**Background**

In small private forests the trees are felled by hand and hauled to the road. There an excavator of 10 to 14 t should turn them into logs. Our dealers' customers own such excavators and want a grapple processor head in place of the bucket. It picks up a felled stem, delimbs it, measures it and crosscuts it. It doesn't fell.

**Goals**

- Carry a stem of 700 kg.
- Crosscut stems from 80 to 450 mm thick; delimb up to 350 mm.
- Open to at least 700 mm, to pick stems from a pile.
- Feed with 21 kN, at 2.3 m/s.
- Cut to within 20 mm of the set length.
- Take a stem lying at any heading, with its butt at the cutting end.

**Constraints**

- Volume: 150 a year.
- Mass: 1,000 kg at most, ready for work.
- Length along the stem: 1,750 mm at most, for the customer's trailer.
- Mounting: a 65 mm pin in an excavator arm 270 mm wide at the tip.
- Supply: 160 l/min of oil from a load-sensing pump at up to 235 bar, with return and drain lines; 24 V and CAN.
- Any saw chain stays under 40 m/s, and its broken pieces are contained as ISO 11837 asks.
- Environment: 1,500 hours a year outdoors, from -20 to 40 °C, in rain, bark, resin and mud. The head is dropped on logs and knocked against stems.
- Loss of power or a pressed stop switch must not drop the stem.
- Dealers repair on site, with hand tools and a service van. Worn joints must be renewable there.
- Factory cost: 26,000 euros at most.

# The design

**What the excavator has to carry**

I allow 900 kg for the head and 700 kg for the stem. With a factor of two for jerks, the hanger sees 1,600 × 9.81 × 2 = 31 kN. The second load case is a limb that stalls the feed: 21 kN on one knife, held inside the head. Stalled motors get the pump's full 235 bar, though, which makes 23.8 kN, and the stem's momentum comes on top; knives and tines must still be worked out for both. The third is the grip itself.

The trees are already down, so I need no tilt frame and no tilt cylinder. The head hangs on two crossed pins, free to swing 40° each way. The operator can't steer the tilt; he lays the head on the stem. Each 45 mm pin sits in a fork with the link between. In bending it sees 15.7 kN × 49 mm = 770 N m, or 87 MPa on 44.9 mm. Link and neck cap are steel castings, because crossed eyes and stop faces would take many welds. The yoke is welded from plate and a box section.

**Any heading, without a swivel**

A rotator with a swivel turns endlessly, but it needs ways for pressure, return, drain and four cores. The brief asks only for any heading, so half a turn each way is enough and one outside hose bundle can follow. The cost aim settles it.

A fixed stop would lose its own width from the circle. A lug on the neck therefore pushes a dog aside by 16° until it lands in a fork, which leaves the full 360°. An orbital motor of 300 N m drives 17 teeth against 60: 300 × 60 / 17 = 1,059 N m, say 1,000 after losses. A 5 m stem of 700 kg, held at its middle, has 1,460 kg m², so 10 rpm takes at least 1.5 s. The tooth force is 1,000 / 0.12 = 8.3 kN, on hardened teeth of module 4, 40 mm wide. Two taper bearings carry the head, and the lower one takes the hanging weight.

**Gripping and pulling one stem**

A stroke feed grips, pushes and grips again, and can't hold 2.3 m/s. I take two rollers, each with a radial piston motor of 1,950 N m inside its drum. At the chains' crown, radius 183.5 mm, they pull 2 × 1,950 / 0.1835 = 21.3 kN. At 120 rpm they run at 2.3 m/s and use 2 × 0.63 × 120 = 151 l/min. Feed and saw each want nearly all the oil, so they work in turn.

On a stem of about 150 mm the rollers lean in by 17° at the top, on thicker ones by more, and press it down on crossing fingers. The front tines have the same seat, so a stem of any size lies level.

One cylinder for each arm would be the obvious drive. With the arms open, the upper levers are only 520 mm apart, 260 mm a side. My cylinder, of 70 mm bore, has about 280 mm of fixed length before any stroke. So one cylinder lies across from arm to arm, and a tie link keeps the arms within 2° of each other. That also saves a cylinder and its hoses.

At 210 bar it pushes with 81 kN. On a stem of about 150 mm its lever is 87 mm, which gives 7.0 kN m on each arm. A roller's push passes about 229 mm from the pivot, so it is 31 kN at most. The pull then needs a friction of at least 0.34, too much to ask of rubber on wet bark. Hence fifteen cross chains over each rubber tread. Links that stand on edge reach 22 mm above the rubber, so the treads are moulded to a diameter of 323 mm. At 340 mm the chains' crown would lie at 192 mm, and the rollers would pull only 20.3 kN.

Each arm could turn in its large tube, but that means bushes of over 100 mm. I use the 101.6 × 8 mm tube to carry torque between cylinder, rollers and fingers. At the cylinder's best lever and 250 bar, 10.6 kN m gives 104 MPa in shear. The arm turns on two 45 mm pins in flanged bronze bushes, and one bolt locks each pin. Fingers, front tines and blades, which rub on wood, are 450 HB wear plate; most of the arm's other plates are S355.

**Knives that follow the stem**

Powered knives would need their own cylinders, hoses and valve. Mine hang on the front tines and are pulled in by springs. The bevel is on the outside, so a limb presses the blade to the stem. A third knife slides on the nose and rides on the stem's back. The grip on thick limbs is weaker than a cylinder's. That saves cost but stays open: if the blades gape there, they need stiffer springs.

Roller turns would be a free length signal, but the rollers slip. A separate toothed wheel of 160 mm turns an encoder of 500 pulses, 2,000 counts a turn, which is 0.25 mm a count.

**Cutting 450 mm inside the length limit**

With 450 mm in the grip, the stem's middle lies about 435 mm from the saw's axis and its far side at 660 mm. The chain reaches 701 mm. The bar's bracket ends at 187 mm, and the near side lies at 210 mm. A swing of 90° starts clear above the stem and takes the cutting run right through it.

The saw motor takes 19 cm³ × 8,000 rpm = 152 l/min. With 13 teeth of 0.404 inch chain that gives 36 m/s. The swing cylinder pulls the bar out with 5.9 kN at 120 bar; its smallest lever, 56 mm, still gives 330 N m.

Six-millimetre folded plate closes the saw's low end. A rolled guard swings behind the sprocket, and a disc holds a thrown chain behind it. A switch blocks the feed unless the bar is parked.

The valves stand above the saw motor. In line with it, their bay of 213 mm would bring the head to 1,771 mm.

**How 150 a year are made**

At this volume I pay for few tools: the casting patterns and a mould for the rubber treads. Most plates are laser-cut with their holes, then welded; covers are folded. Bosses and lugs are bored in line after welding, because heat moves them. Pins, bushes and cylinder parts are turned. Pivot and lever pins are hardened where they run. Motors, valves, bearings, chains and bar are bought.

**Oil, cables and service**

Pressure, return, drain and one cable enter the left wall in a 105 mm spiral guard. A drilled manifold carries four valves. Counterbalance valves hold the grip when power fails, and a 0.5 l accumulator keeps it tight over knots. Three hoses run outside to each feed motor. They are exposed to branches, but quick to change. A sealed control box stands beside the neck.

The frame is welded, bored and bushed first. Rotator, measuring arm and top knife follow. The arms are built aside with their rollers, brought in from the sides and pinned. The saw module comes next, on two 20 mm dowels and six M16 bolts, then the manifold, the covers and the hanger. The hood swings up on a rod once two bolts are out.

**Check against the brief**

- 700 kg stem: met in the hanger for a stem held near its middle, 87 MPa in the pins at twice the weight. Even three times that at the grease hole stays below the 650 MPa or so at which quenched and tempered 42CrMo4 yields. Castings, welds and fingers are still to be calculated. Held by the butt, it must rest its top on the ground. Proof load to be tested.
- Crosscut 80 to 450 mm: met. The shut rollers close on about 55 mm, and the chain passes the thickest stem by 41 mm.
- Delimb 350 mm: to be tested, since it depends on how the sprung blades follow.
- Opening: met, about 800 mm between the tips of the fingers and 770 mm between those of the knives.
- Feed 21 kN: to be tested. The rollers pull 21.3 kN by the sum, before the stem's drag, for which only 0.3 kN is left. If the 21 kN must reach the limbs, the motors are too weak, and larger ones would want more oil at 2.3 m/s; the buyer must say where he counts the pull.
- Feed 2.3 m/s: to be tested. It takes 151 of 160 l/min, so the motors and valve may leak little more than 5%.
- Length within 20 mm: to be tested on loose bark.
- Any heading: met, 180° each way. The steel stop isn't made for the full speed of 25 rpm; it bears about 6 rpm at most on my estimate. So the controller shuts the valve early and inches the last part.
- Mass: about 900 kg by estimate, without the feed motors' brakes; to be weighed with them.
- Length: met, 1,558 mm from hatch bolts to top blade.
- Mounting: met. The 65 mm pin fits, and the yoke's cheeks stand 272 mm apart, for 1 mm of play a side. At exactly 270 mm they would leave the arm none.
- Supply: met in flow, as the saw motor takes the most, 152 of 160 l/min; return, drain, 24 V and CAN are connected. The pressure isn't shown: the losses in hoses and valves, for which I allow 25 of the 235 bar, need a sum.
- Chain speed: met, 36 m/s, and 37.5 m/s if all 160 l/min went through the motor, against 40. ISO 11837: to be tested.
- Weather and duty: to be tested.
- Stem held without power: missed when it hangs steeply, else to be tested. The counterbalance valves hold the grip, but in neutral the feed motors are only throttled, so a steeply hanging stem can creep out lengthwise. Both feed motors need spring-applied brakes, each for 700 × 9.81 × 2 × 0.1835 / 2 = 1,260 N m, that close when the current is cut; they add mass and cost. Their room between motors and spine plates, the way of the hoses round them and the oil that opens them must still be worked out. The model that follows still lacks these brakes, and it can't be released without them.
- Repair on site: met for hoses, chains and most pins, but missed for the two rear pivot pins. They must come 102 mm to the rear, where the valve house leaves about 60, so the saw module has to come off first. They need a split design, or the dealer a way to lift the module on site. New bushes need a puller.
- Cost: not costed; parts and hours must be priced against the 26,000 euros before release. The hose bundle without swivel, the single arm cylinder, the sprung knives and the cut plate serve it.

design.py (build123d, millimetres) builds the pieces and their assembly, and ends with product, the parts list, where each made piece names the folder of its shop programs. Its other words: bodies: what moves as one, the first standing still; joins: how the copies of a body hold; joints: a tree, each at 0 in the pose drawn; stops: copies that meet at the end of a range; loops: pins that close a linkage; couples: gears, screws, belts and cables; followers: pushed along until they touch; springs: their two ends; cables: drawn only; order: each copy with the way it comes from, and how far; show: about six seconds of the product at work; stands: false if it is held, hung or bolted down; mounted: what a wall, door or bench holds; pushed: stays until it is moved on; part_of: the larger machine; yearly: how many are made in a year; spec: the ratings, loads, sizes and flows of such a product; drives: what moves each axis; tools: tool points with their payload. Part 1 of 6:

FILE: design.py
"""Grapple processor head for an excavator of 10 to 14 t: it grips, delimbs, measures and crosscuts a stem.

Head coordinates: the origin is the middle of the neck flange, x points to the right arm, y from saw to knives, z up.
Hanger coordinates start at the lower hanger pin, arm coordinates at the arm's pivot (outward, up),
saw coordinates at the saw's axis (along the parked bar, across it).
"""
import math
from functools import cache

from build123d import *


LIFT = 1093  # lower hanger pin above the floor
LEAN = 7

# Fits and fasteners
PLAY, PIN_PLAY = 0.06, 0.1  # pin in a bored hole; greased pin in a bush, which closes by 0.03 to 0.05 as it is pressed in
FIRM, TIGHT, SNUG, LIGHT = 0.06, 0.04, 0.02, 0.012  # interference of a large bush, of a small bush or peg, of a large bearing, of a small or thin one
SLIP = 0.4  # tube or boss in a cut hole, to be welded
DRAFT, CAST_STOCK = 1.2, 2.5  # of the steel castings
DRILL_POINT = 0.3  # of the diameter, at 118 degrees
PITCH = {3: 0.5, 4: 0.7, 5: 0.8, 6: 1, 8: 1.25, 10: 1.5, 12: 1.75, 16: 2, 24: 3}
CLEAR = {3: 3.4, 4: 4.5, 5: 5.5, 6: 6.6, 8: 9, 10: 11, 12: 13.5, 16: 17.5, 24: 26}
HEXAGON = {6: (10, 4, 5.2), 8: (13, 5.3, 6.8), 10: (16, 6.4, 8.4), 12: (18, 7.5, 10.8), 16: (24, 10, 14.8), 24: (36, 15, 21.5)}  # across flats, head, nut
CAP_HEAD = {3: (5.5, 2.5), 4: (7, 3), 5: (8.5, 4), 6: (10, 5), 8: (13, 6), 10: (16, 8), 12: (18, 10)}  # diameter, key
WASHER = {8: (8.4, 16, 1.6), 10: (10.5, 20, 2), 12: (13, 24, 2.5)}
SMALL_DOWEL, LARGE_DOWEL = (8, 20), (20, 30)  # ISO 2338 m6
PLUS_X, PLUS_Y, PLUS_Z, MINUS_X, MINUS_Y, MINUS_Z = (1, 0, 0), (0, 1, 0), (0, 0, 1), (-1, 0, 0), (0, -1, 0), (0, 0, -1)
SIDES = RIGHT, LEFT = 1, -1

# Yoke and link
BOOM_PIN_D, BOOM_PIN_Z, BOOM_TIP_W = 65, 562, 272  # bucket pin of a 13 t excavator, and its arm's width of 270 with 1 mm of play a side
CHEEK_T, CHEEK_W = 25, 160
YOKE_BOSS_D, YOKE_BOSS_L = 105, 50
BEAM_Z, BEAM_W, BEAM_H, BEAM_WALL, BEAM_CAP_T = 300, 150, 80, 8, 10
DOUBLER_L, DOUBLER_W, DOUBLER_T = 190, 110, 20  # in the beam, where the link's stop horns land
YOKE_LUG_W, YOKE_LUG_DROP = 124, 48
PIN_D, BUSH_D = 45, 55
LINK_L, LINK_W, UPPER_EYE_R, LOWER_EYE_R = 238, 72, 50, 58
WEAR_T, DISC_T, DISC_D, FORK_T = 15, 3, 96, 25
END_PLAY = 0.6  # on each side of the link
FORK_IN = LINK_W / 2 + WEAR_T + DISC_T + END_PLAY
FORK_OUT = FORK_IN + FORK_T
PLATE_PEG_D, PLATE_PEG_Z = 30, 85
NUT_PLATE_D, NUT_PLATE_T = 64, 6
SWING = 40  # each way, on both hanger pins
HORN_FLAT = (18, 39)  # the flat of a stop horn, from the plumb line when it lands
LINK_REACH = 80  # beyond the horns

# Neck and rotator
NECK_PIN_Z, NECK_FLOOR_Z, NECK_LUG_R = 135, 70, 48
FLANGE_D, FLANGE_T, DRUM_D, DRUM_BORE = 212, 30, 166, 140
NECK_PAD_Y, NECK_PLUGS, NECK_SMALL_PLUG, NECK_DOWEL = 88, [(-24, 44), (-2, 56)], (17, 58), (40, 105)  # in blind holes
TIE_BOLTS, TIE_BOLT_R, TIE_BOLT_Z = 10, 92, -180
AXLE_TOP, GEAR_TOP, GEAR_W, GEAR_BORE = -128, -150, 40, 120
MODULE, GEAR_TEETH, PINION_TEETH, BACKLASH = 4, 60, 17, 0.3
PINION_X = -MODULE * (GEAR_TEETH + PINION_TEETH) / 2
PINION_HUB, SWING_SHAFT_D, SWING_MOTOR_D, SWING_MOTOR_BOLTS = 12, 25, 92, 65  # orbital motor with a wheel flange
HOUSING_D, HOUSING_FLANGE_D, HOUSING_FLANGE_T, HOUSING_BOTTOM, HOUSING_BOLT_R = 148, 200, 15, -420, 88
UPPER_BEARING, UPPER_BEARING_Z, AXLE_FILLET = (80, 125, 29), -265, 1.5  # 32016, back to back with the lower one
CUP_FIT, NILOS_T, HOUSING_NIPPLE_Z = 0.05, 0.4, -330
LOWER_BEARING, LIP_SEAL = (70, 110, 25), (95, 125, 12)  # 32014, DIN 3760
GUARD_T, GUARD_TOP, GUARD_X, GUARD_Y, GUARD_FOOT = 3, -135, (-205, 130), 130, 40
STOP_Z, STOP_T, STOP_LUG_TIP, STOP_LUG_R, STOP_LUG_ROOT = AXLE_TOP + 6, 25, 118, 12, 38  # the lug on the neck drum
DOG_Y, DOG_L, DOG_R, DOG_HUB_R, DOG_PIN_D, DOG_POST_D = 225, 105, 18, 40, 40, 60  # the lug pushes it aside by just so much that the head turns a full circle
DOG_FORK_W, DOG_FORK_T = 130, 20
BRIDGE_T, BRIDGE_SCREW_R, BRIDGE_POST_D, BRIDGE_POST_WALL, BRIDGE_POST_L = 6, 62.5, 12, 2.5, 38  # it holds the rotation's angle sensor under the axle

# Main frame
DECK_TOP, DECK_T, DECK_X = -232, 15, (-215, 250)
DECK_UNDER = DECK_TOP - DECK_T
SPINE_IN, SPINE_T, BELLY_TOP, BELLY_T, BELLY_Y = 76, 12, -568, 12, (-470, 285)
SPINE_OUT = SPINE_IN + SPINE_T
BELLY_GAP = 240  # it clears the chains of the shut rollers, and lets the lower bearing in and the water out
BULKHEAD_T, REAR_BULKHEAD_Y, FRONT_BULKHEAD_Y = 20, -195, 259
DECK_Y = (REAR_BULKHEAD_Y + BULKHEAD_T, FRONT_BULKHEAD_Y)
ARCH_X, ARCH_TOP, ARCH_R, ARCH_RIM, EAR_R = 280, -38, 110, 46, 60
PIVOT_X, PIVOT_Z = 300, -420
BOSS_D, BOSS_L, BUSH_FLANGE_T = 80, 50, 4
NOSE_Y, NOSE_END_Y, NOSE_END_T, NOSE_END_TOP, NOSE_KNEE_Y = FRONT_BULKHEAD_Y + BULKHEAD_T, 715, 15, -405, 330
JOINT_Y, JOINT_T, JOINT_X, JOINT_TOP = -315, 20, 150, -352  # the face that the saw module is bolted to
JOINT_BOLTS = [(s * 120, z) for z in (-375, -430, -530) for s in SIDES]
JOINT_DOWELS = [(s * 120, -480) for s in SIDES]
HOSE_WINDOW = (150, -300, 110, 80)  # middle and size, on each side of the rear bulkhead
SPINE_GLAND, BULKHEAD_GLAND = (-129, -285), (125, -362)  # for the leads of angle sensor and home switch

# Arms
ARM_OPEN, ARM_SHUT = 60, 9
STEM_Z = -787  # the axis of a 260 mm stem, which the rollers hold down on the fingers and front tines
TUBE, TUBE_D, TUBE_WALL, COLLAR_R = (108, -42), 101.6, 8, 62
SLEEVE_D, SLEEVE_WALL = 63.5, 8
TUBE_COLLAR, SLEEVE_COLLAR = (114, 70), (76, 30)  # diameter and length; at the front tine
TINE_T, LUG_T, LUG_GAP, PIVOT_GAP = 20, 15, 58, 60
REAR_TINE_Y, FRONT_TINE_Y = {RIGHT: -240, LEFT: -235}, {RIGHT: 620, LEFT: 505}  # staggered, so that fingers and knives pass each other
TIE_LUG_Y = REAR_TINE_Y[LEFT] + TINE_T + PIVOT_GAP
REAR_CHEEK_Y = TIE_LUG_Y + LUG_T + LUG_GAP
FRONT_CHEEK_Y = 151
RAM_LUG_Y = FRONT_CHEEK_Y + LUG_T + LUG_GAP
COLLAR_Y = RAM_LUG_Y + LUG_T + PIVOT_GAP
TIE_Y, RAM_Y = REAR_CHEEK_Y - LUG_GAP / 2, RAM_LUG_Y - LUG_GAP / 2
LEVER_PIN_D, LEVER_BUSH_D, EYE_D, EYE_W, EYE_FLAT = 35, 43, 70, 56, 31
RAM_LEVER, RAM_ANGLE = 110, 52
TIE_LEVER, TIE_ANGLE, TIE_BAR_W, TIE_BAR_T = 85, {RIGHT: 54, LEFT: 212}, 44, 25
FLAG_L, FLAG_T, PIN_PROUD = 70, 10, 8
PIVOT_FLAG, RAM_FLAG, TIE_FLAG = -90, -47, {RIGHT: -130, LEFT: -20}  # where each flag points
FINGER_T, FINGER_ROOT = 35, (-176, -322, 16)
SEAT, SEAT_END = (-330, -318, -106), (-490, -458, 25)  # finger and front tine have the same seat, so that a stem of any size lies level
FINGER_CHAMFER, TINE_CHAMFER = 8, 4  # on both edges of the seat, where the stem slides
WEB_T, RIB_T, WEB_ANGLE, WEB_OFFSET, WEB_L = 12, 8, 228, 33, 330
WEB_KNEE, WEB_FOOT = (150, 130), 60  # the box of the front tine: its width and depth at the knee, and its width at the foot
WEB_TOE = (12, 365)  # the web runs out in a taper, short of where the other arm's blade passes

# Arm cylinder, inside
RAM_BORE, RAM_D, ROD_D, PISTON_L, STOP_NOSE = 70, 90, 40, 47, 15
BARREL_START, BASE_END, ROD_THREAD, GLAND_SEAT, GLAND_THREAD = 100, 108, 30, 72, 76
SEAL_GROOVE, SEAL_GROOVE_W, RAM_PORT, PORT_FACE_D, PORT_FACE_R, WIPER = 3.3, 5, 14, 22, 44, (50, 5)
BACKUP_T, BACKUP_SCARF = 1.5, (30, 0.3)  # the back-up ring, on the air side of the gland's O-ring in the same groove; the angle and width of its cut
PISTON_SEAL, ROD_SEAL = (59, 4.2), (50, 8)  # floor and width of their grooves: ISO 7425-1, ISO 5597
SLIDE_RING, LIP_FLARE = (2.7, 4, 3.55), 0.5  # thickness, width and O-ring of the piston seal, which is squeezed by 0.7; the free stand of each lip of the rod seal
BAND_T, PISTON_BAND_W, ROD_BAND_W, METAL_GAP = 1.5, 5.6, 9.7, 0.4  # guide bands, cut from tape; they keep piston and gland off barrel and rod
WELD_BEVEL = (8, 5)  # depth and width, on base and barrel; the base's spigot backs the seam

# Feed rollers
ROLLER, ROLLER_TILT = (-50, -270), 17
ROLLER_Y = (REAR_CHEEK_Y + LUG_T + FRONT_CHEEK_Y) / 2
TREAD_D, TREAD_W, SHOULDER_R = 323, 180, 30  # chain links on edge reach 22 mm above it
RIM_D, RIM_WALL, RIM_W = 273, 8, 160
HUB_Z, HUB_T, HUB_PILOT, HUB_BOLTS, HUB_BOLT_R = -55, 15, 90, 5, 67.5
MOTOR_PLATE_Z, MOTOR_PLATE_T, MOTOR_PILOT, MOTOR_BOLTS, MOTOR_BOLT_R, FEED_MOTOR_D = 122, 20, 120, 6, 80, 190
CROSS_CHAINS, CHAIN_WIRE, CHAIN_INSIDE, CHAIN_LIFT = 15, 7, 12, 10
SIDE_RING_R, SIDE_RING_Z, SIDE_RING_WIRE = 131.5, 102, 10

# Knives and springs
BLADE_T, BLADE_W, BLADE_R, BLADE_CENTRE, BLADE_FROM, BLADE_ARC, BLADE_TAIL = 12, 80, 130, (-354, -270), -97, 115, 110  # its straight tail runs ahead of the tine
BEVEL, BEVEL_ANGLE = 11.5, 30  # on the outside, so that a limb presses the blade to the stem
TOP_BLADE_R, TOP_BLADE_Z, TOP_BLADE_ARC, TOP_BLADE_W = 170, -872, 70, 100
TOP_KNIFE_W, TOP_KNIFE_T, TOP_KNIFE_FLOAT, KEEPER_T = 140, 20, 100, 10  # it rides on the stem's back
GUIDE_X, GUIDE_Z, GUIDE_D, GUIDE_WALL, GUIDE_L = 40, (-437, -542), 25, 6, 21
TOP_SPRING_D, TOP_SPRING_WIRE, TOP_SPRING_COILS, TOP_SPRING_FREE, TOP_SPRING_Z = 39, 4.5, 24, 285, (-670, -430)  # 190 to 610 N
SPRING_TUBE_D, SPRING_TUBE_WALL, SPRING_TUBE_L, SPRING_CAP_T, SPRING_FOOT_T = 48.3, 4, 130, 6, 15
KNIFE_PIVOT, KNIFE_GIVE, KNIFE_LEVER_T, KNIFE_GAP, KNIFE_PIN_D, KNIFE_BUSH_D = (-35, -205), 15, 20, 5.5, 35, 43  # a stem takes 5 degrees of the give
STOP_R, STOP_ANGLE, STOP_D, PEG_D = 170, 229, 25, 20
STUD_HEAD, STUD_HEAD_T = 11, 6  # the heads of knife stud and stop peg are so much wider than their shanks
KNIFE_PAD_LAND, KNIFE_PAD_T = 12, 5  # the pad backs the lever against the limbs, all along the blade
SPRING_EAR, SPRING_ANGLE, SPRING_SPAN = (65, 25), 226, 280
SPRING_D, SPRING_WIRE, SPRING_COILS, SPRING_FREE, PEG_GROOVE = 54, 9, 19, 262, 15  # 1600 to 2500 N
WHEEL_SPRING_D, WHEEL_SPRING_WIRE, WHEEL_SPRING_COILS, WHEEL_SPRING_FREE = 42, 7, 27, 260  # 860 to 1900 N
SPRING_L, WHEEL_SPRING_L = (SPRING_SPAN + PEG_GROOVE + wire for wire in (SPRING_WIRE, WHEEL_SPRING_WIRE))
LONG_PEG_L, SHORT_PEG_L, HOOK_FROM_END = 95, 70, 15

# Measuring wheel
GAUGE_PIVOT, GAUGE_WHEEL, GAUGE_LIFT = (575, -505), (-175, -117), 39  # from under the back of the thinnest stem to behind the nose plates
GAUGE_TAIL, GAUGE_TAIL_ANGLE, GAUGE_TAIL_R, GAUGE_STOP, GAUGE_SPRING_ANGLE = 76, 80, 16, 42, 158  # the stops stand clear of the spring at every lift
GAUGE_ARM_X, GAUGE_ARM_T, GAUGE_PIN_D, GAUGE_BUSH_D, GAUGE_HUB_R = 13, 25, 20, 26, 46
GAUGE_BEARING = (17, 35, 10)  # 6003
WHEEL_D, WHEEL_T, WHEEL_TEETH, WHEEL_PILOT, WHEEL_BOLT_R, ENCODER_BOLT_R = 160, 8, 36, 20, 18, 27
ENCODER_GUARD_R, ENCODER_GUARD_T, ENCODER_GUARD_W, ENCODER_GUARD_ARC, ENCODER_GUARD_ANGLE = 35, 4, 35, 170, -45

# Valve house
REAR_WALL_Y, REAR_WALL_T, FRONT_WALL_T, WALL_T = -550, 12, 10, 8
HOUSE_Y = (REAR_WALL_Y + REAR_WALL_T, JOINT_Y - FRONT_WALL_T)
HOUSE_X, HOUSE_TOP, FLOOR_TOP, SKIRT_X, SKIRT_BOTTOM = 300, -222, -462, 157, -580
FLOOR_UNDER = FLOOR_TOP - WALL_T
TANK_X, TANK_TOP, TANK_T, TANK_OUTLET, TANK_DRAIN = -166, -345, 6, (-500, -448), (-230, -500)  # 3 l of chain oil
FILLER, FILLER_REACH, FILLER_RISE, SIGHT_GLASS = (-510, -362), 26, 34, (-400, -425)  # the cap stands above the tank
PUMP_AT, PUMP_BOLT = (-20, -500), 45
DOOR_T, DOOR_BOLTS = 4, [(-396, -445), (-516, -262)]
LOCK_BOLT = (292, -400, -490)  # set by its two nuts
WALL_BOLT = (-240, -238)
HOOD_T, HOOD_TOP, HOOD_X, HOOD_FRONT, HOOD_BROW, HOOD_LIP = 3, -53, 140, -567, -107, -190
HOOD_CREST, HOOD_BACK, HOOD_EAVE = -497, -205, (303, -186)
HOOD_BOLTS = [(s * 100, -225) for s in SIDES]
HINGE, HINGE_D, HINGE_WALL, HINGE_X, HINGE_LUG_T = (-571, -202.6), 25, 6, 190, 6
BUMPER_AT = (34, -690)

# Manifold and valves
BLOCK_X, BLOCK_DEPTH, BLOCK_H = 158, 140, 128
BLOCK_Y = HOUSE_Y[1] - BLOCK_DEPTH / 2
P_GALLERY, T_GALLERY, GALLERY_Z, GALLERY_D = 42, -42, -40, 22
PORT, FEED_PORT, INLET = 18, 22, 27  # ISO 9974: M18x1.5, M22x1.5 and M27x2
FITTING = {8: (11, 6, 3), 14: (17, 14, 8), PORT: (22, 18, 11), FEED_PORT: (27, 22, 14), INLET: (32, 28, 18)}  # across flats, stub, bore
ELBOW_REACH, RAM_ELBOW_REACH, TEE_REACH, TEE_TURN = 35, 22, {"A": 78, "B": 48}, 25
RELIEF_X, CARTRIDGE_D, RELIEF_NOSE, CROSSOVER_NOSE, SANDWICH_H = -65, 18, 66, 74, 40
DRAIN, DRAIN_PORTS = (-48, -96), (-118, -80)
ACCUMULATOR_D, ACCUMULATOR_L, ACCUMULATOR_WAY = 105, 136, 110  # 0.5 l; its end reaches through a hole in the floor
JUNCTION, JUNCTION_L, JUNCTION_W, JUNCTION_T = (-5, -290), 110, 40, 20
BLOCK_BOLTS, BLOCK_DOWELS = [(s * (BLOCK_X - 12), z) for z in (-66, -112) for s in SIDES], [(s * (BLOCK_X - 12), -89) for s in SIDES]
# The mounting faces, seen from above with the spool along y; "levels" are the depths of the work ports under the face.
SIZE_6 = {"P": (10.4, 0), "T": (-10.4, 0), "A": (0, -8.8), "B": (0, 8.7), "d": 7, "plug": (10, 1), "port": (PORT, 13, 1.5), "levels": {"A": -96, "B": -68}, "grip": 42, "body": (46, 70, 48),
          "bolts": {5: [(-15.5, -21.5), (15.5, -21.5), (-16.25, 19), (16.25, 19)]}}  # ISO 4401-03
SIZE_16 = {"P": (-20.7, -0.8), "T": (-20.7, -32.5), "A": (20.6, -16.7), "B": (20.6, 15.1), "d": 17.5, "plug": (20, 1.5), "port": (INLET, 16, 2), "levels": {"A": -108, "B": -70}, "grip": 44, "body": (92, 142, 91),
           "bolts": {10: [(x, y) for x in (-35, 35) for y in (-50.8, 50.8)], 6: [(-36.6, -16.7), (36.5, -0.8)]}, "pins": [(-35, 25.8), (35, -32.5)]}  # ISO 4401-07
VALVES = {"saw": (-110, SIZE_16), "rotation": (-36, SIZE_6), "arms": (16, SIZE_6), "feed": (90, SIZE_16)}
VALVE_TAP_DEPTH = {5: 12, 6: 13, 10: 19}
SANDWICHES = {"saw": 0, "rotation": 1, "arms": 2, "feed": 0}
COIL_D, COIL_L, COIL_PLUG = 44, 65, (16, 22, 14)  # Deutsch DT04-2P

# Saw housing
FACE_Y, SAW_T, BEND_R = -709, 6, 10
FACE_LOW, FACE_HIGH, FACE_PEAK, FACE_TIP, FACE_HEEL = (-500, -561), (-104, -296), (203, -247), (270, -317), (-364, -733)
END_KNEE, END_FOOT, ROOF_END = (-500, -675), (-428, -785), (284, -345)
CHAMFER, LIP = 62, 28
VENTS, VENT_FIRST, VENT_PITCH, VENT_W = 3, 95, 128, 65
HATCH_T, HATCH_BOLTS = 4, [(-232, -578), (-413, -703)]

# Saw
SAW, SAW_PARKED, SAW_SWING = (-395, -650), 31, 90
SAW_BEARING, SAW_HUB_D, SAW_HUB_Y, SAW_HUB_L = (60, 78, 10), 92, -553, 63  # 6812
SAW_PILOT, SAW_MOTOR_BOLT, SAW_SHAFT_D = 80, 62, 20
SAW_ARM_T, HOLDER_T, BAR_T, CLAMP_T = 12, 20, 6, 8
SAW_ARM_Y = SAW_HUB_Y - SAW_HUB_L
BAR_Y = SAW_ARM_Y - HOLDER_T - BAR_T / 2
BAR_BELLY, BAR_NOSE, BAR_BOLTS, SPROCKET_R, SPROCKET_W = (380, 0, 50), (655, 0, 38), [(74, 0), (134, 0)], 41, 24  # 0.404 inch chain, 13 teeth
HOLDER_X, TENSION_X, TENSION_Y, TENSION_T = (54, 154), 167, -17, 12  # the bracket ends short of the thickest stem, and its screw passes beside the front bar bolt
SAW_LEVER, SAW_LEVER_ANGLE, SAW_ANCHOR, SAW_PIN_D, SAW_EYE_W, SAW_RAM_Y = 85, 135, (345, 80), 20, 30, -588
HOME_SWITCH, OIL_WAY, OIL_WAY_D = (95, 25), (135, 16), 4
CHAIN_GUARD_R, CHAIN_GUARD_T, CHAIN_GUARD_W, CHAIN_GUARD_ARC, CATCHER_D, CATCHER_T = 60, 6, 40, 130, 104, 6
SAW_HOSE_HOLE, OIL_HOSE_HOLE = (-275, -572), (-75, -425)

# Control box and its cover
COVER_T, COVER_X, COVER_Y, COVER_TOP, COVER_SHOULDER = 3, (140, 247), (-69, 167), -50, -103
COVER_CREST, COVER_CORNER, COVER_BOLTS = (204, -12), (214, -41), [(7, -210), (148, -210)]
STAND_X, STAND_T, CASE_AT = 150, 6, (65, -134)
CASE_L, CASE_W, CASE_H, CASE_WALL, CASE_FLOOR, LID_T, GASKET_T = 190, 116, 46, 10, 17, 3, 1.5
LID_Z = CASE_H + 0.8 * GASKET_T  # the gasket is squeezed by a fifth
CASE_BOLTS = [(x, y) for x in (-60, 60) for y in (-20, 20)]
LID_SCREWS = [(x, y) for x in (-CASE_L / 2 + 7, 0, CASE_L / 2 - 7) for y in (-CASE_W / 2 + 5, CASE_W / 2 - 5)]
GLANDS, CABLE_Z = [(-64, 16), (-34, 16), (12, 12), (38, 12), (64, 12), (-11, 12)], 32
BOARD_L, BOARD_W, BOARD_R, BOARD_T, BOARD_AT, BOARD_POST, TERMINAL_Y = 164, 78, 4, 1.6, (0, 6), 5, -33
BOARD_HOLES = [(x, y) for x in (-77, 0, 77) for y in (-34, 34)]

# Hose bundle
BUNDLE_Y, BUNDLE_D, WRAP_T, WRAP_PITCH = -388, 105, 4, 44
CLAMP_W, CLAMP_BOLTS = 28, [(BUNDLE_Y + s * 42, -326) for s in SIDES]
BUNDLE = [(-306, -257), (-404, -257), (-511, -252), (-613, -198), (-670, -73), (-655, 78), (-551, 257), (-424, 432), (-297, 604)]  # (x, z)

# Hoses to the feed motors, and the loop of the valve cable
FEED_HOSE_D, SAW_HOSE_D, DRAIN_HOSE_D = 22, 28, 16
RUN_START, RUN_WAY, RUN_L, RUN_TIES, TIE_BAND = (308, -225, -216), (0.35, 1, -0.24), 200, (2, 62), (7.6, 1.8)
SMALL_WRAP = (24, 1.5, 20)  # diameter, thickness, pitch
LOOP_AT, LOOP_R = (196, -222, -148), 36


# ---------------------------------------------------------------- sketch and placing helpers

def polar(r, angle, about=(0, 0)):
    return about[0] + r * math.cos(math.radians(angle)), about[1] + r * math.sin(math.radians(angle))


def circle_of(count, r, start=0):
    return [polar(r, start + 360 * k / count) for k in range(count)]


def turned_by(point, angle, about=(0, 0)):
    """A point of a sketch that is turned by angle and has its origin at about."""
    return polar(point[1], angle + 90, polar(point[0], angle, about))


def bearing_of(a, b):
    return math.degrees(math.atan2(b[1] - a[1], b[0] - a[0]))


def mirrored(half):
    """The corners of an outline that is symmetric about x = 0, from those on its right side."""
    return [*half, *[(-p[0], *p[1:]) for p in reversed(half) if p[0]]]


def outline(corners):
    """A face with straight sides; a third number rounds that corner."""
    ends = []
    for k, corner in enumerate(corners):
        here = Vector(*corner[:2])
        back, on = ((Vector(*corners[i % len(corners)][:2]) - here).normalized() for i in (k - 1, k + 1))
        cut = corner[2] / math.tan(math.radians(back.get_angle(on)) / 2) if len(corner) > 2 else 0
        ends.append((here + back * cut, -back, here + on * cut))
    return closed(ends)


def tangent(a, b):
    """The ends of a belt's run from disc a to disc b."""
    way = Vector(*b[:2]) - Vector(*a[:2])
    out = way.normalized().rotate(Axis.Z, math.degrees(math.asin((a[2] - b[2]) / way.length)) - 90)
    return Vector(*a[:2]) + out * a[2], Vector(*b[:2]) + out * b[2]


def belt(*discs):
    """The face inside a belt that is laid anticlockwise round discs (x, y, r); it passes inside a disc of negative radius."""
    runs = [tangent(a, b) for a, b in zip(discs, discs[1:] + discs[:1])]
    return closed([(before[1], before[1] - before[0], after[0]) for before, after in zip(runs[-1:] + runs, runs)])


def closed(arcs):
    """The face inside arcs (start, tangent, end) and the lines between them."""
    edges = []
    for (start, way, end), (following, _, _) in zip(arcs, arcs[1:] + arcs[:1]):
        if (end - start).length > 1e-6:
            edges.append(Edge.make_tangent_arc(start, way, end))
        if (following - end).length > 1e-6:
            edges.append(Edge.make_line(end, following))
    face = Face(Wire(edges))
    return face if face.normal_at().Z > 0 else -face


def panel(x0, x1, y0, y1, r=0):
    return outline([(x, y, r) if r else (x, y) for x, y in ((x0, y0), (x1, y0), (x1, y1), (x0, y1))])


def disc(d, centre=(0, 0)):
    return Pos(*centre) * Face(Wire.make_circle(d / 2))


def hexagon(flats):
    return outline(circle_of(6, flats / math.sqrt(3)))


def lathe_points(outside, inside=()):
    """The closed half section (r, z) of a turned piece, from its steps (diameter, z) in rising z; a third number chamfers that corner."""
    inside = inside or [(0, outside[0][1]), (0, outside[-1][1])]
    steps = [*outside, *reversed(inside)]
    points = []
    for k, step in enumerate(steps):
        here = Vector(step[0] / 2, step[1])
        neighbours = [Vector(steps[i % len(steps)][0] / 2, steps[i % len(steps)][1]) for i in (k - 1, k + 1)]
        points += [here + (p - here).normalized() * step[2] for p in neighbours] if len(step) > 2 else [here]
    return [(p.X, p.Y) for p in points]


def groove(d, floor, z, width):
    return [(d, z - width / 2), (floor, z - width / 2), (floor, z + width / 2), (d, z + width / 2)]


def section(outside, inside=()):
    return Plane.XZ * outline(lathe_points(outside, inside))


def at(point, axis, x=None):
    """The place of a round piece whose z points along axis."""
    x = x or (PLUS_Y if abs(axis[0]) > 0.99 else Vector(PLUS_X) - Vector(axis).normalized() * Vector(axis).normalized().X)
    return Plane(origin=point, z_dir=axis, x_dir=x).location


def across(y, t, side=RIGHT, origin=(0, 0)):
    """The place of a plate drawn in (x, z) that fills y to y + t; on the left side it is turned over."""
    return at((origin[0], y + t * (side > 0), origin[1]), (0, -side, 0), (side, 0, 0))


def along(x, origin=(0, 0)):
    """The place of a plate drawn in (y, z) that starts at x."""
    return at((x, *origin), PLUS_X)


def either_side(x, t):
    return [along(x), along(-x - t)]


def holes(points, d):
    """Round holes right through the plate that is being built."""
    with Locations(*points):
        Hole(d / 2)


def window(face, depth=60):
    extrude(face, amount=depth, both=True, mode=Mode.SUBTRACT)


def drilling(point, way, d, depth, thread=0, thread_depth=0):
    """A hole from point along way, of diameter d, with a metric thread at its mouth if one is given."""
    return {"at": tuple(point), "along": tuple(way), "d": d, "depth": depth, "thread": thread, "thread_depth": thread_depth}


def tapping(point, way, thread, depth, pitch=None):
    pitch = pitch or PITCH[thread]
    return drilling(point, way, round(thread - pitch + 0.001, 1), math.ceil(depth + 2.5 * pitch), thread, depth)


def drill(*drillings):
    for hole in drillings:
        mouth = [(hole["thread"], -1), (hole["thread"], hole["thread_depth"]), (hole["d"], hole["thread_depth"])] if hole["thread"] else [(hole["d"], -1)]
        steps = [*mouth, (hole["d"], hole["depth"]), (0.01, hole["depth"] + DRILL_POINT * hole["d"])]
        add(at(hole["at"], hole["along"]) * Solid.revolve(section(steps), 360, Axis.Z), mode=Mode.SUBTRACT)


def rod(start, way, d, length, mode=Mode.ADD):
    add(Solid.make_cylinder(d / 2, length, Plane(origin=start, z_dir=way)), mode=mode)


def threads(points, d, z, depth, pitch=None, male=False):
    """The threads of a piece that run along its z."""
    return [{"male": male, "d": d, "pitch": pitch or PITCH[d], "from": [x, y, z], "to": [x, y, z + depth]} for x, y in points]


def gear_face(teeth):
    """Involute teeth of 20 degrees, with the first on +x."""
    pitch = MODULE * teeth / 2
    base, tip, root = pitch * math.cos(math.radians(20)), pitch + MODULE, pitch - 1.25 * MODULE
    involute = lambda r: math.degrees(math.tan(a := math.acos(min(base / r, 1))) - a)
    half = lambda r: math.degrees((math.pi * MODULE - BACKLASH) / 4 / pitch) + involute(pitch) - involute(r)
    corner = (0.15 if base < root else 0.42) * MODULE
    foot = max(base, root + corner)
    gap = half(foot) + math.degrees(corner / root)
    radii = [foot + (tip - foot) * (k / 5) ** 1.5 for k in range(6)]
    edges = []
    for middle in (360 * k / teeth for k in range(teeth)):
        for way in (-1, 1):
            edges.append(Edge.make_spline([Vector(polar(r, middle + way * half(r))) for r in radii]))
            flank = Vector(polar(root + corner, middle + way * half(foot)))
            edges.append(Edge.make_tangent_arc(flank, -flank, polar(root, middle + way * gap)))
            if foot > root + corner:
                edges.append(Edge.make_line(flank, polar(foot, middle + way * half(foot))))
        edges.append(Edge.make_three_point_arc(*(polar(tip, middle + k * half(tip)) for k in (-1, 0, 1))))
        edges.append(Edge.make_three_point_arc(*(polar(root, middle + a) for a in (gap, 180 / teeth, 360 / teeth - gap))))
    return Face(Wire(edges))


# ---------------------------------------------------------------- folded sheet

def sheet(t, radius, facets, bends, inside, holes=()):
    """A folded piece. facets: the corners of its inner faces; bends: pairs of facets that share an edge, parent first;
    inside: a point behind the first facet; holes: (facet, centre, diameter)."""
    facets = [[Vector(p) for p in facet] for facet in facets]
    normal = lambda f: sum((a.cross(b) for a, b in zip(f, f[1:] + f[:1])), Vector()).normalized()
    edge_at = lambda f, a, b: next((k for k in range(len(f)) if (f[k] - a).length + (f[(k + 1) % len(f)] - b).length < 1e-6), None)
    if normal(facets[0]).dot(facets[0][0] - Vector(inside)) < 0:
        facets[0].reverse()
    back, folds = [[0] * len(f) for f in facets], []
    for parent, child in bends:
        f, g = facets[parent], facets[child]
        k, a, b = next((k, a, b) for k, (a, b) in enumerate(zip(f, f[1:] + f[:1])) if edge_at(g, a, b) is not None or edge_at(g, b, a) is not None)
        if edge_at(g, b, a) is None:
            g.reverse()
        way = (b - a).normalized()
        angle = math.degrees(math.atan2(normal(f).cross(normal(g)).dot(way), normal(f).dot(normal(g))))
        r = radius if angle > 0 else radius + t
        back[parent][k] = back[child][edge_at(g, b, a)] = r * math.tan(math.radians(abs(angle)) / 2)
        folds.append({"parent": parent, "child": child, "edges": (k, edge_at(g, b, a)), "way": way, "angle": angle, "r": r})
    flats = []
    for f, offsets in zip(facets, back):
        inward = [normal(f).cross(b - a).normalized() for a, b in zip(f, f[1:] + f[:1])]
        flats.append([p + (inward[k - 1] * (offsets[k - 1] - c * offsets[k]) + inward[k] * (offsets[k] - c * offsets[k - 1])) / (1 - c * c)
                      for k, p in enumerate(f) for c in [inward[k - 1].dot(inward[k])]])
    for fold in folds:
        (k, j), f, g = fold["edges"], flats[fold["parent"]], flats[fold["child"]]
        relief = lambda i, m: t * bool(back[fold["parent"]][i % len(f)] or back[fold["child"]][m % len(g)])
        first = max(0, (g[(j + 1) % len(g)] - f[k]).dot(fold["way"])) + relief(k - 1, j + 1)
        last = min((p - f[k]).dot(fold["way"]) for p in (f[(k + 1) % len(f)], g[j])) - relief(k + 1, j - 1)
        fold["from"], fold["to"] = f[k] + fold["way"] * first, f[k] + fold["way"] * last
    return {"t": t, "radius": radius, "flats": flats, "normals": [normal(f) for f in facets], "folds": folds, "holes": holes}


def fold_up(folded):
    """Adds the faces and bends of a folded piece to the part that is being built."""
    t, solids = folded["t"], []
    for flat, normal in zip(folded["flats"], folded["normals"]):
        solids.append(Solid.extrude(Face(Wire.make_polygon(flat)), normal * t))
    for fold in folded["folds"]:
        a, b, normal, sign = fold["from"], fold["to"], folded["normals"][fold["parent"]], math.copysign(1, fold["angle"])
        edge = Face(Wire.make_polygon([a, b, b + normal * t, a + normal * t]))
        solids.append(Solid.revolve(edge, abs(fold["angle"]), Axis(a - normal * fold["r"] * sign, fold["way"] * sign)))
    add(solids[0].fuse(*solids[1:], tol=1e-4))
    for facet, centre, d in folded["holes"]:
        rod(Vector(centre) - folded["normals"][facet], folded["normals"][facet], d, t + 2, Mode.SUBTRACT)


def strip(points, y0, y1):
    """The facets of a strip that follows points (x, z) and spans y0 to y1."""
    return [[(a[0], y0, a[1]), (b[0], y0, b[1]), (b[0], y1, b[1]), (a[0], y1, a[1])] for a, b in zip(points, points[1:])]


# ---------------------------------------------------------------- yoke and link

CROSS_BOLT_X = BOOM_TIP_W / 2 + CHEEK_T + YOKE_BOSS_L / 2
BOOM_PIN_END = CROSS_BOLT_X + YOKE_BOSS_L / 2 + 10
BOOM_PIN = [(BOOM_PIN_D - 2 * PLAY, -BOOM_PIN_END, 3), (BOOM_PIN_D - 2 * PLAY, BOOM_PIN_END, 3)]
BOOM_PIN_HOLE = drilling((0, -BOOM_PIN_D / 2, CROSS_BOLT_X), PLUS_Y, CLEAR[16], BOOM_PIN_D + 2)
YOKE_BOSS = [(YOKE_BOSS_D, 0), (YOKE_BOSS_D, YOKE_BOSS_L, 3)], [(BOOM_PIN_D, 0), (BOOM_PIN_D, YOKE_BOSS_L, 1)]
BEAM_VENT = drilling((0, -BEAM_H / 2, 30), PLUS_Y, 5, BEAM_WALL + 2)
YOKE_BOSS_HOLE = drilling((0, -YOKE_BOSS_D / 2, YOKE_BOSS_L / 2), PLUS_Y, CLEAR[16], YOKE_BOSS_D + 2)


def make_boom_pin():
    with BuildPart() as pin:
        revolve(section(BOOM_PIN), Axis.Z)
        drill(BOOM_PIN_HOLE)
    return pin.part


def make_yoke_cheek():
    foot = BEAM_Z - BOOM_PIN_Z - 4
    with BuildPart() as cheek:
        extrude(belt((4 - CHEEK_W / 2, foot + 4, 4), (CHEEK_W / 2 - 4, foot + 4, 4), (0, 0, CHEEK_W / 2 - 4)), amount=CHEEK_T)
        holes([(0, 0)], BOOM_PIN_D)
    return cheek.part


def make_yoke_boss():
    with BuildPart() as boss:
        revolve(section(*YOKE_BOSS), Axis.Z)
        drill(YOKE_BOSS_HOLE)
    return boss.part


def make_yoke_beam():
    with BuildPart() as beam:
        with BuildSketch():
            RectangleRounded(BEAM_W, BEAM_H, 2 * BEAM_WALL)
            RectangleRounded(BEAM_W - 2 * BEAM_WALL, BEAM_H - 2 * BEAM_WALL, BEAM_WALL, mode=Mode.SUBTRACT)
        extrude(amount=BOOM_TIP_W)
        drill(BEAM_VENT)
    return beam.part


def make_yoke_doubler():
    with BuildPart() as doubler:
        extrude(panel(-DOUBLER_L / 2, DOUBLER_L / 2, -DOUBLER_W / 2, DOUBLER_W / 2), amount=DOUBLER_T)
    return doubler.part


def make_yoke_cap():
    with BuildPart() as cap:
        extrude(panel(-BOOM_TIP_W / 2, BOOM_TIP_W / 2, 2 - CHEEK_W / 2, CHEEK_W / 2 - 2), amount=BEAM_CAP_T)
    return cap.part


def make_yoke_lug():
    top, half = BEAM_Z - LINK_L, YOKE_LUG_W / 2
    with BuildPart() as lug:
        extrude(outline([(-half, top), (-half, -YOKE_LUG_DROP, 22), (half, -YOKE_LUG_DROP, 22), (half, top)]), amount=FORK_T)
        holes([(0, 0)], PIN_D)
    return lug.part


def link_view(eye_r, gap, reach):
    """One side view of the link: a round eye at the origin with two stop horns that land flat on a face at gap, and the shank rising to reach."""
    horn, neck, half = 6, 16, LINK_W / 2 + CAST_STOCK + 1
    flat = [(*turned_by((lever, horn - gap), SWING), horn) for lever in HORN_FLAT]
    waist = half + neck, math.sqrt((eye_r + neck + 0.2) ** 2 - (half + neck) ** 2)
    right = [*flat, (*waist, -neck), (half, reach, 0)]
    return belt((0, 0, eye_r), *right, *[(-x, z, r) for x, z, r in reversed(right)])


def link_casting():
    """Parted at y = 0."""
    reach = LINK_L + LOWER_EYE_R + 10
    with BuildPart() as casting:
        extrude(Plane.XZ * link_view(LOWER_EYE_R, NECK_PIN_Z - NECK_FLOOR_Z, reach), amount=LINK_REACH, both=True, taper=DRAFT)
        extrude(Plane.YZ * Pos(0, LINK_L) * Rot(0, 0, 180) * link_view(UPPER_EYE_R, BEAM_Z - LINK_L, reach), amount=LINK_REACH, both=True, mode=Mode.INTERSECT)
    return casting.part


LINK_FACES = {"Y": (-LOWER_EYE_R - 5, PLATE_PEG_Z + 36), "X": (LINK_L - DISC_D / 2 - 3, LINK_L + UPPER_EYE_R + 5)}  # milled from z to z
LINK_BORES = [drilling((0, LINK_W / 2, 0), MINUS_Y, BUSH_D, LINK_W + 2), drilling((0, LINK_W / 2, PLATE_PEG_Z), MINUS_Y, PLATE_PEG_D, LINK_W + 2),
              drilling((LINK_W / 2, 0, LINK_L), MINUS_X, BUSH_D, LINK_W + 2)]


def make_link():
    with BuildPart() as link:
        add(link_casting())
        for plane, axis in ((Plane.XZ, "Y"), (Plane.YZ, "X")):
            for side in SIDES:
                extrude(plane.offset(side * LINK_W / 2) * panel(-LINK_REACH, LINK_REACH, *LINK_FACES[axis]), amount=10, dir=plane.z_dir * side, mode=Mode.SUBTRACT)
        drill(*LINK_BORES)
    return link.part


def bush(bore, d, length, grooves=(), press=TIGHT):
    """The steps of a plain bush that is pressed into a seat of diameter d, with its grease grooves."""
    return [(d + press, 0, 0.8), (d + press, length, 0.8)], [(bore, 0, 0.5), *[step for z in grooves for step in groove(bore, bore + 2, z, 5)], (bore, length, 0.5)]


LINK_GREASE = 20  # from the middle of the bush
LINK_BUSH = bush(PIN_D, BUSH_D, LINK_W, (LINK_W / 2 - LINK_GREASE, LINK_W / 2 + LINK_GREASE), FIRM)
PLATE_PEG_END = LINK_W / 2 + WEAR_T - 6
PLATE_PEG = [(PLATE_PEG_D + TIGHT, -PLATE_PEG_END, 1), (PLATE_PEG_D + TIGHT, PLATE_PEG_END, 1)]


def shoulder_pin(head, head_l, d, length, thread, thread_l):
    """The steps of a pin with a round head under z = 0, a shank, a thread relief and a threaded end."""
    relief, core = length + 2 * PITCH[thread], thread - 1.5 * PITCH[thread]
    return [(head, -head_l, 1.5), (head, 0), (d - PIN_PLAY, 0), (d - PIN_PLAY, length, 1), (core, length), (core, relief), (thread, relief), (thread, length + thread_l, 1)]


def spanner_flats(steps, flats):
    """Cuts two flats on the head of a shoulder pin, by which it is held against its nut."""
    head, z = steps[0][:2]
    for side in SIDES:
        extrude(panel(-head, head, *sorted((side * flats / 2, side * head))), amount=z, mode=Mode.SUBTRACT)


def grease_way(d, start, way, z):
    """A nipple's thread M8x1 at one end, and the way from there to the bush at z."""
    depth = abs(z - start)
    return [drilling((0, 0, start), (0, 0, way), 7, depth + 4, 8, 9), drilling((0, -d / 2, z), PLUS_Y, 4, d / 2)]


HANGER_PIN_L, HANGER_THREAD_L = round(2 * FORK_OUT - 0.1, 1), 39  # the nut is drawn up against the shoulder
HANGER_PIN = shoulder_pin(60, 10, PIN_D, HANGER_PIN_L, 24, HANGER_THREAD_L)
HANGER_PIN_HEAD = HANGER_PIN[0][1]
HANGER_PIN_WAYS = grease_way(PIN_D, HANGER_PIN_HEAD, 1, round(FORK_OUT - LINK_GREASE))
HANGER_PIN_FLATS = 50


def make_link_bush():
    with BuildPart() as sleeve:
        revolve(section(*LINK_BUSH), Axis.Z)
    return sleeve.part


def make_plate_peg():
    with BuildPart() as peg:
        revolve(section(PLATE_PEG), Axis.Z)
    return peg.part


def make_hanger_pin():
    with BuildPart() as pin:
        revolve(section(HANGER_PIN), Axis.Z)
        spanner_flats(HANGER_PIN, HANGER_PIN_FLATS)
        drill(*HANGER_PIN_WAYS)
    return pin.part


def make_wear_plate():
    with BuildPart() as plate:
        extrude(belt((0, 0, DISC_D / 2 + 2), (0, PLATE_PEG_Z, 33)), amount=WEAR_T)
        holes([(0, 0)], PIN_D + 1)
        holes([(0, PLATE_PEG_Z)], PLATE_PEG_D + SLIP)
    return plate.part


def make_wear_ring():
    with BuildPart() as ring:
        extrude(disc(DISC_D), amount=WEAR_T)
        holes([(0, 0)], PIN_D + SLIP)
    return ring.part


def make_thrust_washer():
    with BuildPart() as ring:
        extrude(disc(DISC_D), amount=DISC_T)
        holes([(0, 0)], PIN_D + SLIP)
    return ring.part


def make_nut_plate():
    with BuildPart() as ring:
        extrude(disc(NUT_PLATE_D), amount=NUT_PLATE_T)
        holes([(0, 0)], 25)
    return ring.part


# ---------------------------------------------------------------- neck and rotator

TIE_BOLT_AT = circle_of(TIE_BOLTS, TIE_BOLT_R)
NECK_TOP = NECK_PIN_Z + NECK_LUG_R + 2
NECK_UNDER, NECK_PARTING = -FLANGE_T / 2 - 6, FLANGE_T / 2 - 6
NECK_CASTING = [(FLANGE_D + 4, NECK_UNDER - 3), (FLANGE_D + 6, NECK_PARTING), (FLANGE_D - 6, FLANGE_T / 2), (198, FLANGE_T / 2), (182, NECK_FLOOR_Z), (176, NECK_TOP)]
NECK_FLANGE = [(DRUM_BORE - 0.1, NECK_UNDER, 1), (DRUM_BORE - 0.1, -FLANGE_T / 2), (FLANGE_D, -FLANGE_T / 2, 1.5), (FLANGE_D, FLANGE_T / 2)]
FORK_FACES = {FORK_IN: NECK_PIN_Z - DISC_D / 2 - 5, FORK_OUT: NECK_PIN_Z - NUT_PLATE_D / 2 - 6}  # milled down to z
NECK_BORE = drilling((0, FORK_OUT, NECK_PIN_Z), MINUS_Y, PIN_D, 2 * FORK_OUT + 2)
NECK_TAPS = [tapping((x, y, -FLANGE_T / 2), PLUS_Z, 12, 18) for x, y in TIE_BOLT_AT]
NECK_PLUG_TAPS = [tapping((x, -NECK_PAD_Y, z), PLUS_Y, d, 18) for (x, z), d in zip([*NECK_PLUGS, NECK_SMALL_PLUG], (16, 16, 8))]
NECK_DOWEL_HOLE = drilling((NECK_DOWEL[0], -FORK_OUT, NECK_DOWEL[1]), PLUS_Y, SMALL_DOWEL[0], 16)


def neck_casting():
    """A cone with a fork, whose lugs are stepped twice outside."""
    far, top, slope = FLANGE_D / 2 + 20, NECK_TOP + 20, math.tan(math.radians(DRAFT))
    mouth = FORK_IN - CAST_STOCK + 1
    floor = mouth - (top - NECK_FLOOR_Z) * slope
    steps = [(FORK_OUT + CAST_STOCK - 1 + NECK_TOP * slope, outline([(-far, top), (-far, 26), (0, 80, 12), (far, 26), (far, top)])),
             (NECK_PAD_Y + NECK_PLUGS[0][1] * slope, panel(-far, far, FLANGE_T / 2 + 6, top))]
    with BuildPart() as casting:
        revolve(section(NECK_CASTING), Axis.Z)
        window(Plane.XZ * belt((far, top, 0), (-far, top, 0), (-far, NECK_FLOOR_Z, 0), (-88, NECK_FLOOR_Z + 12, 12), (0, NECK_PIN_Z, -NECK_LUG_R),
                               (88, NECK_FLOOR_Z + 12, 12), (far, NECK_FLOOR_Z, 0)), FLANGE_D)
        window(Plane.YZ * outline([(-mouth, top), (-floor, NECK_FLOOR_Z, 8), (floor, NECK_FLOOR_Z, 8), (mouth, top)]), FLANGE_D)
        for side in SIDES:
            for y, step in steps:
                extrude(Pos(0, side * y) * Rot(side * DRAFT, 0, 0) * (Plane.XZ * step), amount=40, dir=(0, side, 0), mode=Mode.SUBTRACT)
    return casting.part


def make_neck_cap():
    far = FLANGE_D
    with BuildPart() as cap:
        add(neck_casting())
        revolve(section([*NECK_FLANGE, (FLANGE_D, NECK_TOP + 5)]), Axis.Z, mode=Mode.INTERSECT)
        window(Plane.YZ * panel(-FORK_IN, FORK_IN, FORK_FACES[FORK_IN], far), far)
        for y0, y1 in ((FORK_OUT, far), (-far, -FORK_OUT)):
            window(Plane.YZ * panel(y0, y1, FORK_FACES[FORK_OUT], far), far)
        drill(NECK_BORE, *NECK_TAPS, *NECK_PLUG_TAPS, NECK_DOWEL_HOLE)
    return cap.part


DRUM_L = -FLANGE_T / 2 - AXLE_TOP
NECK_DRUM = [(DRUM_D, 0, 1), (DRUM_D, DRUM_L, 1)], [(DRUM_BORE, 0, 1), (DRUM_BORE, DRUM_L, 1)]
GEAR_UNDER = GEAR_TOP - GEAR_W
HOUSING_TOP = DECK_TOP + HOUSING_FLANGE_T
LOWER_BEARING_TOP = HOUSING_BOTTOM + LOWER_BEARING[2]
UPPER_BEARING_TOP = UPPER_BEARING_Z + UPPER_BEARING[2]
AXLE_END = HOUSING_BOTTOM - 18
AXLE_SEATS = (LOWER_BEARING[0] + SNUG, HOUSING_BOTTOM + 5, LOWER_BEARING_TOP + 6), (UPPER_BEARING[0] + SNUG, UPPER_BEARING_Z - 2, UPPER_BEARING_TOP)

AXLE = [(LOWER_BEARING[0], AXLE_END, 1.5), *groove(LOWER_BEARING[0], LOWER_BEARING[0] - 3, HOUSING_BOTTOM + 3, 4)[:3], *[(AXLE_SEATS[0][0], z) for z in AXLE_SEATS[0][1:]],
        (78, AXLE_SEATS[0][2], 1), (78, AXLE_SEATS[1][1]), *[(AXLE_SEATS[1][0], z) for z in AXLE_SEATS[1][1:]], (LIP_SEAL[0], UPPER_BEARING_TOP, 2), (LIP_SEAL[0], GEAR_UNDER),
        (GEAR_BORE - PLAY, GEAR_UNDER, 1), (GEAR_BORE - PLAY, GEAR_TOP), (FLANGE_D, GEAR_TOP, 1), (FLANGE_D, AXLE_TOP, 1), (DRUM_BORE - 0.1, AXLE_TOP), (DRUM_BORE - 0.1, AXLE_TOP + 6, 1)]
AXLE_HOLES = [drilling((x, y, AXLE_TOP), MINUS_Z, CLEAR[12], AXLE_TOP - GEAR_TOP + 1) for x, y in TIE_BOLT_AT]
HOUSING_BOLT_AT = [polar(HOUSING_BOLT_R, a) for a in (55, 90, 125, 235, 270, 305)]
ROTATOR_HOUSING = ([(HOUSING_D - 8, HOUSING_BOTTOM, 1), (HOUSING_D - 8, UPPER_BEARING_Z - 16), (HOUSING_D, UPPER_BEARING_Z - 8), (HOUSING_D, DECK_TOP), (HOUSING_FLANGE_D, DECK_TOP, 1), (HOUSING_FLANGE_D, HOUSING_TOP, 1)],
                   [(LOWER_BEARING[1] - CUP_FIT, HOUSING_BOTTOM, 1), (LOWER_BEARING[1] - CUP_FIT, LOWER_BEARING_TOP), (100, LOWER_BEARING_TOP), (100, UPPER_BEARING_Z - 4), (116, UPPER_BEARING_Z - 4),
                    (116, UPPER_BEARING_Z), (UPPER_BEARING[1] - CUP_FIT, UPPER_BEARING_Z), (UPPER_BEARING[1] - CUP_FIT, HOUSING_TOP, 1)])
HOUSING_HOLES = [drilling((x, y, HOUSING_TOP), MINUS_Z, CLEAR[12], HOUSING_FLANGE_T + 1) for x, y in HOUSING_BOLT_AT]
BRIDGE_SCREWS, BRIDGE_TOP = circle_of(2, BRIDGE_SCREW_R, 90), HOUSING_BOTTOM - BRIDGE_POST_L
BRIDGE_TAPS = [tapping((x, y, HOUSING_BOTTOM), PLUS_Z, 6, 13) for x, y in BRIDGE_SCREWS]
HOUSING_GREASE_WAY = drilling((HOUSING_D / 2 - 4, 0, HOUSING_NIPPLE_Z), MINUS_X, 7, 22, 8, 9)
GEAR_BLANK = [(MODULE * (GEAR_TEETH + 2), 0), (MODULE * (GEAR_TEETH + 2), GEAR_W)], [(GEAR_BORE, 0, 1), (GEAR_BORE, GEAR_W, 1)]
GEAR_SEAT_D, GEAR_SEAT_DEPTH = 20, TIE_BOLT_Z - GEAR_UNDER
PINION_BLANK = [(48, -PINION_HUB, 1), (48, 0), (MODULE * (PINION_TEETH + 2), 0), (MODULE * (PINION_TEETH + 2), GEAR_W)], [(SWING_SHAFT_D, -PINION_HUB, 0.5), (SWING_SHAFT_D, GEAR_W, 0.5)]
PINION_KEYWAY = 8, 15.8  # DIN 6885


def make_neck_drum():
    with BuildPart() as drum:
        revolve(section(*NECK_DRUM), Axis.Z)
    return drum.part


def make_rotator_axle():
    with BuildPart() as axle:
        revolve(section(AXLE), Axis.Z)
        fillet(axle.edges().filter_by(GeomType.CIRCLE).filter_by_position(Axis.Z, UPPER_BEARING_TOP - 0.1, UPPER_BEARING_TOP + 0.1).sort_by(SortBy.RADIUS)[0], AXLE_FILLET)
        drill(*AXLE_HOLES)
    return axle.part


def make_rotator_housing():
    with BuildPart() as housing:
        revolve(section(*ROTATOR_HOUSING), Axis.Z)
        drill(*HOUSING_HOLES, HOUSING_GREASE_WAY, *BRIDGE_TAPS)
    return housing.part


def make_rotator_gear():
    with BuildPart() as gear:
        revolve(section(*GEAR_BLANK), Axis.Z)
        extrude(gear_face(GEAR_TEETH), amount=GEAR_W, dir=PLUS_Z, mode=Mode.INTERSECT)
        holes(TIE_BOLT_AT, CLEAR[12])
        for x, y in TIE_BOLT_AT:
            rod((x, y, 0), PLUS_Z, GEAR_SEAT_D, GEAR_SEAT_DEPTH, Mode.SUBTRACT)
    return gear.part


def make_rotator_pinion():
    with BuildPart() as pinion:
        revolve(section(*PINION_BLANK), Axis.Z)
        extrude(gear_face(PINION_TEETH), amount=GEAR_W, both=True, mode=Mode.INTERSECT)
        window(panel(0, PINION_KEYWAY[1], -PINION_KEYWAY[0] / 2, PINION_KEYWAY[0] / 2))
    return pinion.part


DOG_SWING = math.degrees(math.asin((STOP_LUG_R + DOG_R) / (DOG_Y - STOP_LUG_TIP)))
DOG_FORK_Y, DOG_POST_L = DOG_Y - DOG_POST_D / 2 - DOG_FORK_T, STOP_Z - DECK_TOP
DOG_POST = [(DOG_POST_D, 0, 3), (DOG_POST_D, DOG_POST_L, 1), (DOG_PIN_D - PIN_PLAY, DOG_POST_L), (DOG_PIN_D - PIN_PLAY, DOG_POST_L + STOP_T + 0.5, 1)]
DOG_POST_TAP = tapping((0, 0, DOG_POST[-1][1]), MINUS_Z, 12, 23)


def make_stop_lug():
    root = math.sqrt(DRUM_D ** 2 - STOP_LUG_ROOT ** 2) / 2 - 1
    with BuildPart() as lug:
        extrude(belt((0, -STOP_LUG_TIP, STOP_LUG_R), (STOP_LUG_ROOT / 2, -root, 0), (-STOP_LUG_ROOT / 2, -root, 0)), amount=STOP_T)
        holes([(0, 0)], DRUM_D + SLIP / 2)
    return lug.part


def make_stop_dog():
    with BuildPart() as dog:
        with BuildSketch():
            add(belt((0, 0, DOG_R), (0, -DOG_L, DOG_R)))
            Circle(DOG_HUB_R)
        extrude(amount=STOP_T)
        holes([(0, 0)], DOG_PIN_D)
    return dog.part


def make_dog_post():
    with BuildPart() as post:
        revolve(section(DOG_POST), Axis.Z)
        drill(DOG_POST_TAP)
    return post.part


def make_dog_fork():
    """The dog swings in its notch, from side to side."""
    swing, top = math.radians(DOG_SWING), STOP_Z + STOP_T
    notch = (DOG_Y - DOG_FORK_Y) * math.tan(swing) + DOG_R / math.cos(swing)
    with BuildPart() as fork:
        extrude(outline(mirrored([(DOG_FORK_W / 2, DECK_TOP), (DOG_FORK_W / 2, top, 12), (notch, top), (notch, STOP_Z - 4, 3)])), amount=DOG_FORK_T)
    return fork.part


END_WASHER_D, END_WASHER_T = 34, 4


def make_end_washer():
    with BuildPart() as washer:
        extrude(disc(END_WASHER_D), amount=END_WASHER_T)
        holes([(0, 0)], CLEAR[8])
    return washer.part


GUARD_BOLTS = [(x, s * (GUARD_Y + GUARD_FOOT - 12)) for x in (-160, 90) for s in SIDES]


def gear_guard():
    """A hat over gear and pinion, with closed ends and two feet."""
    (x0, x1), z, foot = GUARD_X, GUARD_TOP, DECK_TOP
    facets = [[(x0, -GUARD_Y, z), (x1, -GUARD_Y, z), (x1, GUARD_Y, z), (x0, GUARD_Y, z)]]
    for y, out in ((s * GUARD_Y, s * (GUARD_Y + GUARD_FOOT)) for s in SIDES):
        facets += [[(x0, y, z), (x1, y, z), (x1, y, foot), (x0, y, foot)], [(x0, y, foot), (x1, y, foot), (x1, out, foot), (x0, out, foot)]]
    facets += [[(x, -GUARD_Y, z), (x, GUARD_Y, z), (x, GUARD_Y - 1, z - 12), (x, GUARD_Y - 1, foot + 2), (x, 1 - GUARD_Y, foot + 2), (x, 1 - GUARD_Y, z - 12)] for x in GUARD_X]
    openings = [(0, (0, 0, z), FLANGE_D + 4), *[(2 if y > 0 else 4, (x, y, foot), CLEAR[8]) for x, y in GUARD_BOLTS]]
    return sheet(GUARD_T, 6, facets, [(0, 1), (1, 2), (0, 3), (3, 4), (0, 5), (0, 6)], (0, 0, foot), openings)


def make_gear_guard():
    with BuildPart() as guard:
        fold_up(gear_guard())
    return guard.part


# ---------------------------------------------------------------- main frame

TOP_KNIFE_BOLTS = [(s * GUIDE_X, z) for z in GUIDE_Z for s in SIDES]
SWING_MOTOR_AT = [(PINION_X, s * SWING_MOTOR_BOLTS) for s in SIDES]
GAUGE_TAIL_AT = polar(GAUGE_TAIL, GAUGE_TAIL_ANGLE)
GAUGE_ANCHOR = polar(SPRING_SPAN - (GAUGE_PIN_D - PEG_GROOVE) / 2, GAUGE_SPRING_ANGLE, polar(GAUGE_TAIL, GAUGE_TAIL_ANGLE, GAUGE_PIVOT))
GAUGE_STOPS = [turned_by((GAUGE_STOP, s * (GAUGE_TAIL_R + PEG_D / 2)), GAUGE_TAIL_ANGLE - lift, GAUGE_PIVOT) for s, lift in ((1, 0), (-1, GAUGE_LIFT))]


SPINE_GLAND_TAP = drilling((*SPINE_GLAND, SPINE_T), MINUS_Z, 10.5, SPINE_T + 6, 12, SPINE_T + 3)
BULKHEAD_GLAND_TAP = drilling((*BULKHEAD_GLAND, BULKHEAD_T), MINUS_Z, 10.5, BULKHEAD_T + 6, 12, BULKHEAD_T + 3)


def make_deck():
    with BuildPart() as deck:
        extrude(panel(*DECK_X, *DECK_Y), amount=DECK_T)
        holes([(0, 0)], HOUSING_D + SLIP / 2)
        holes([(PINION_X, 0)], SWING_MOTOR_D + SLIP / 2)
        holes(HOUSING_BOLT_AT + SWING_MOTOR_AT, 12)
        holes(GUARD_BOLTS, 8)
        window(panel(STAND_X + 18, STAND_X + 48, CASE_AT[0] - 80, CASE_AT[0] + 80, 12))  # cable way
    return deck.part
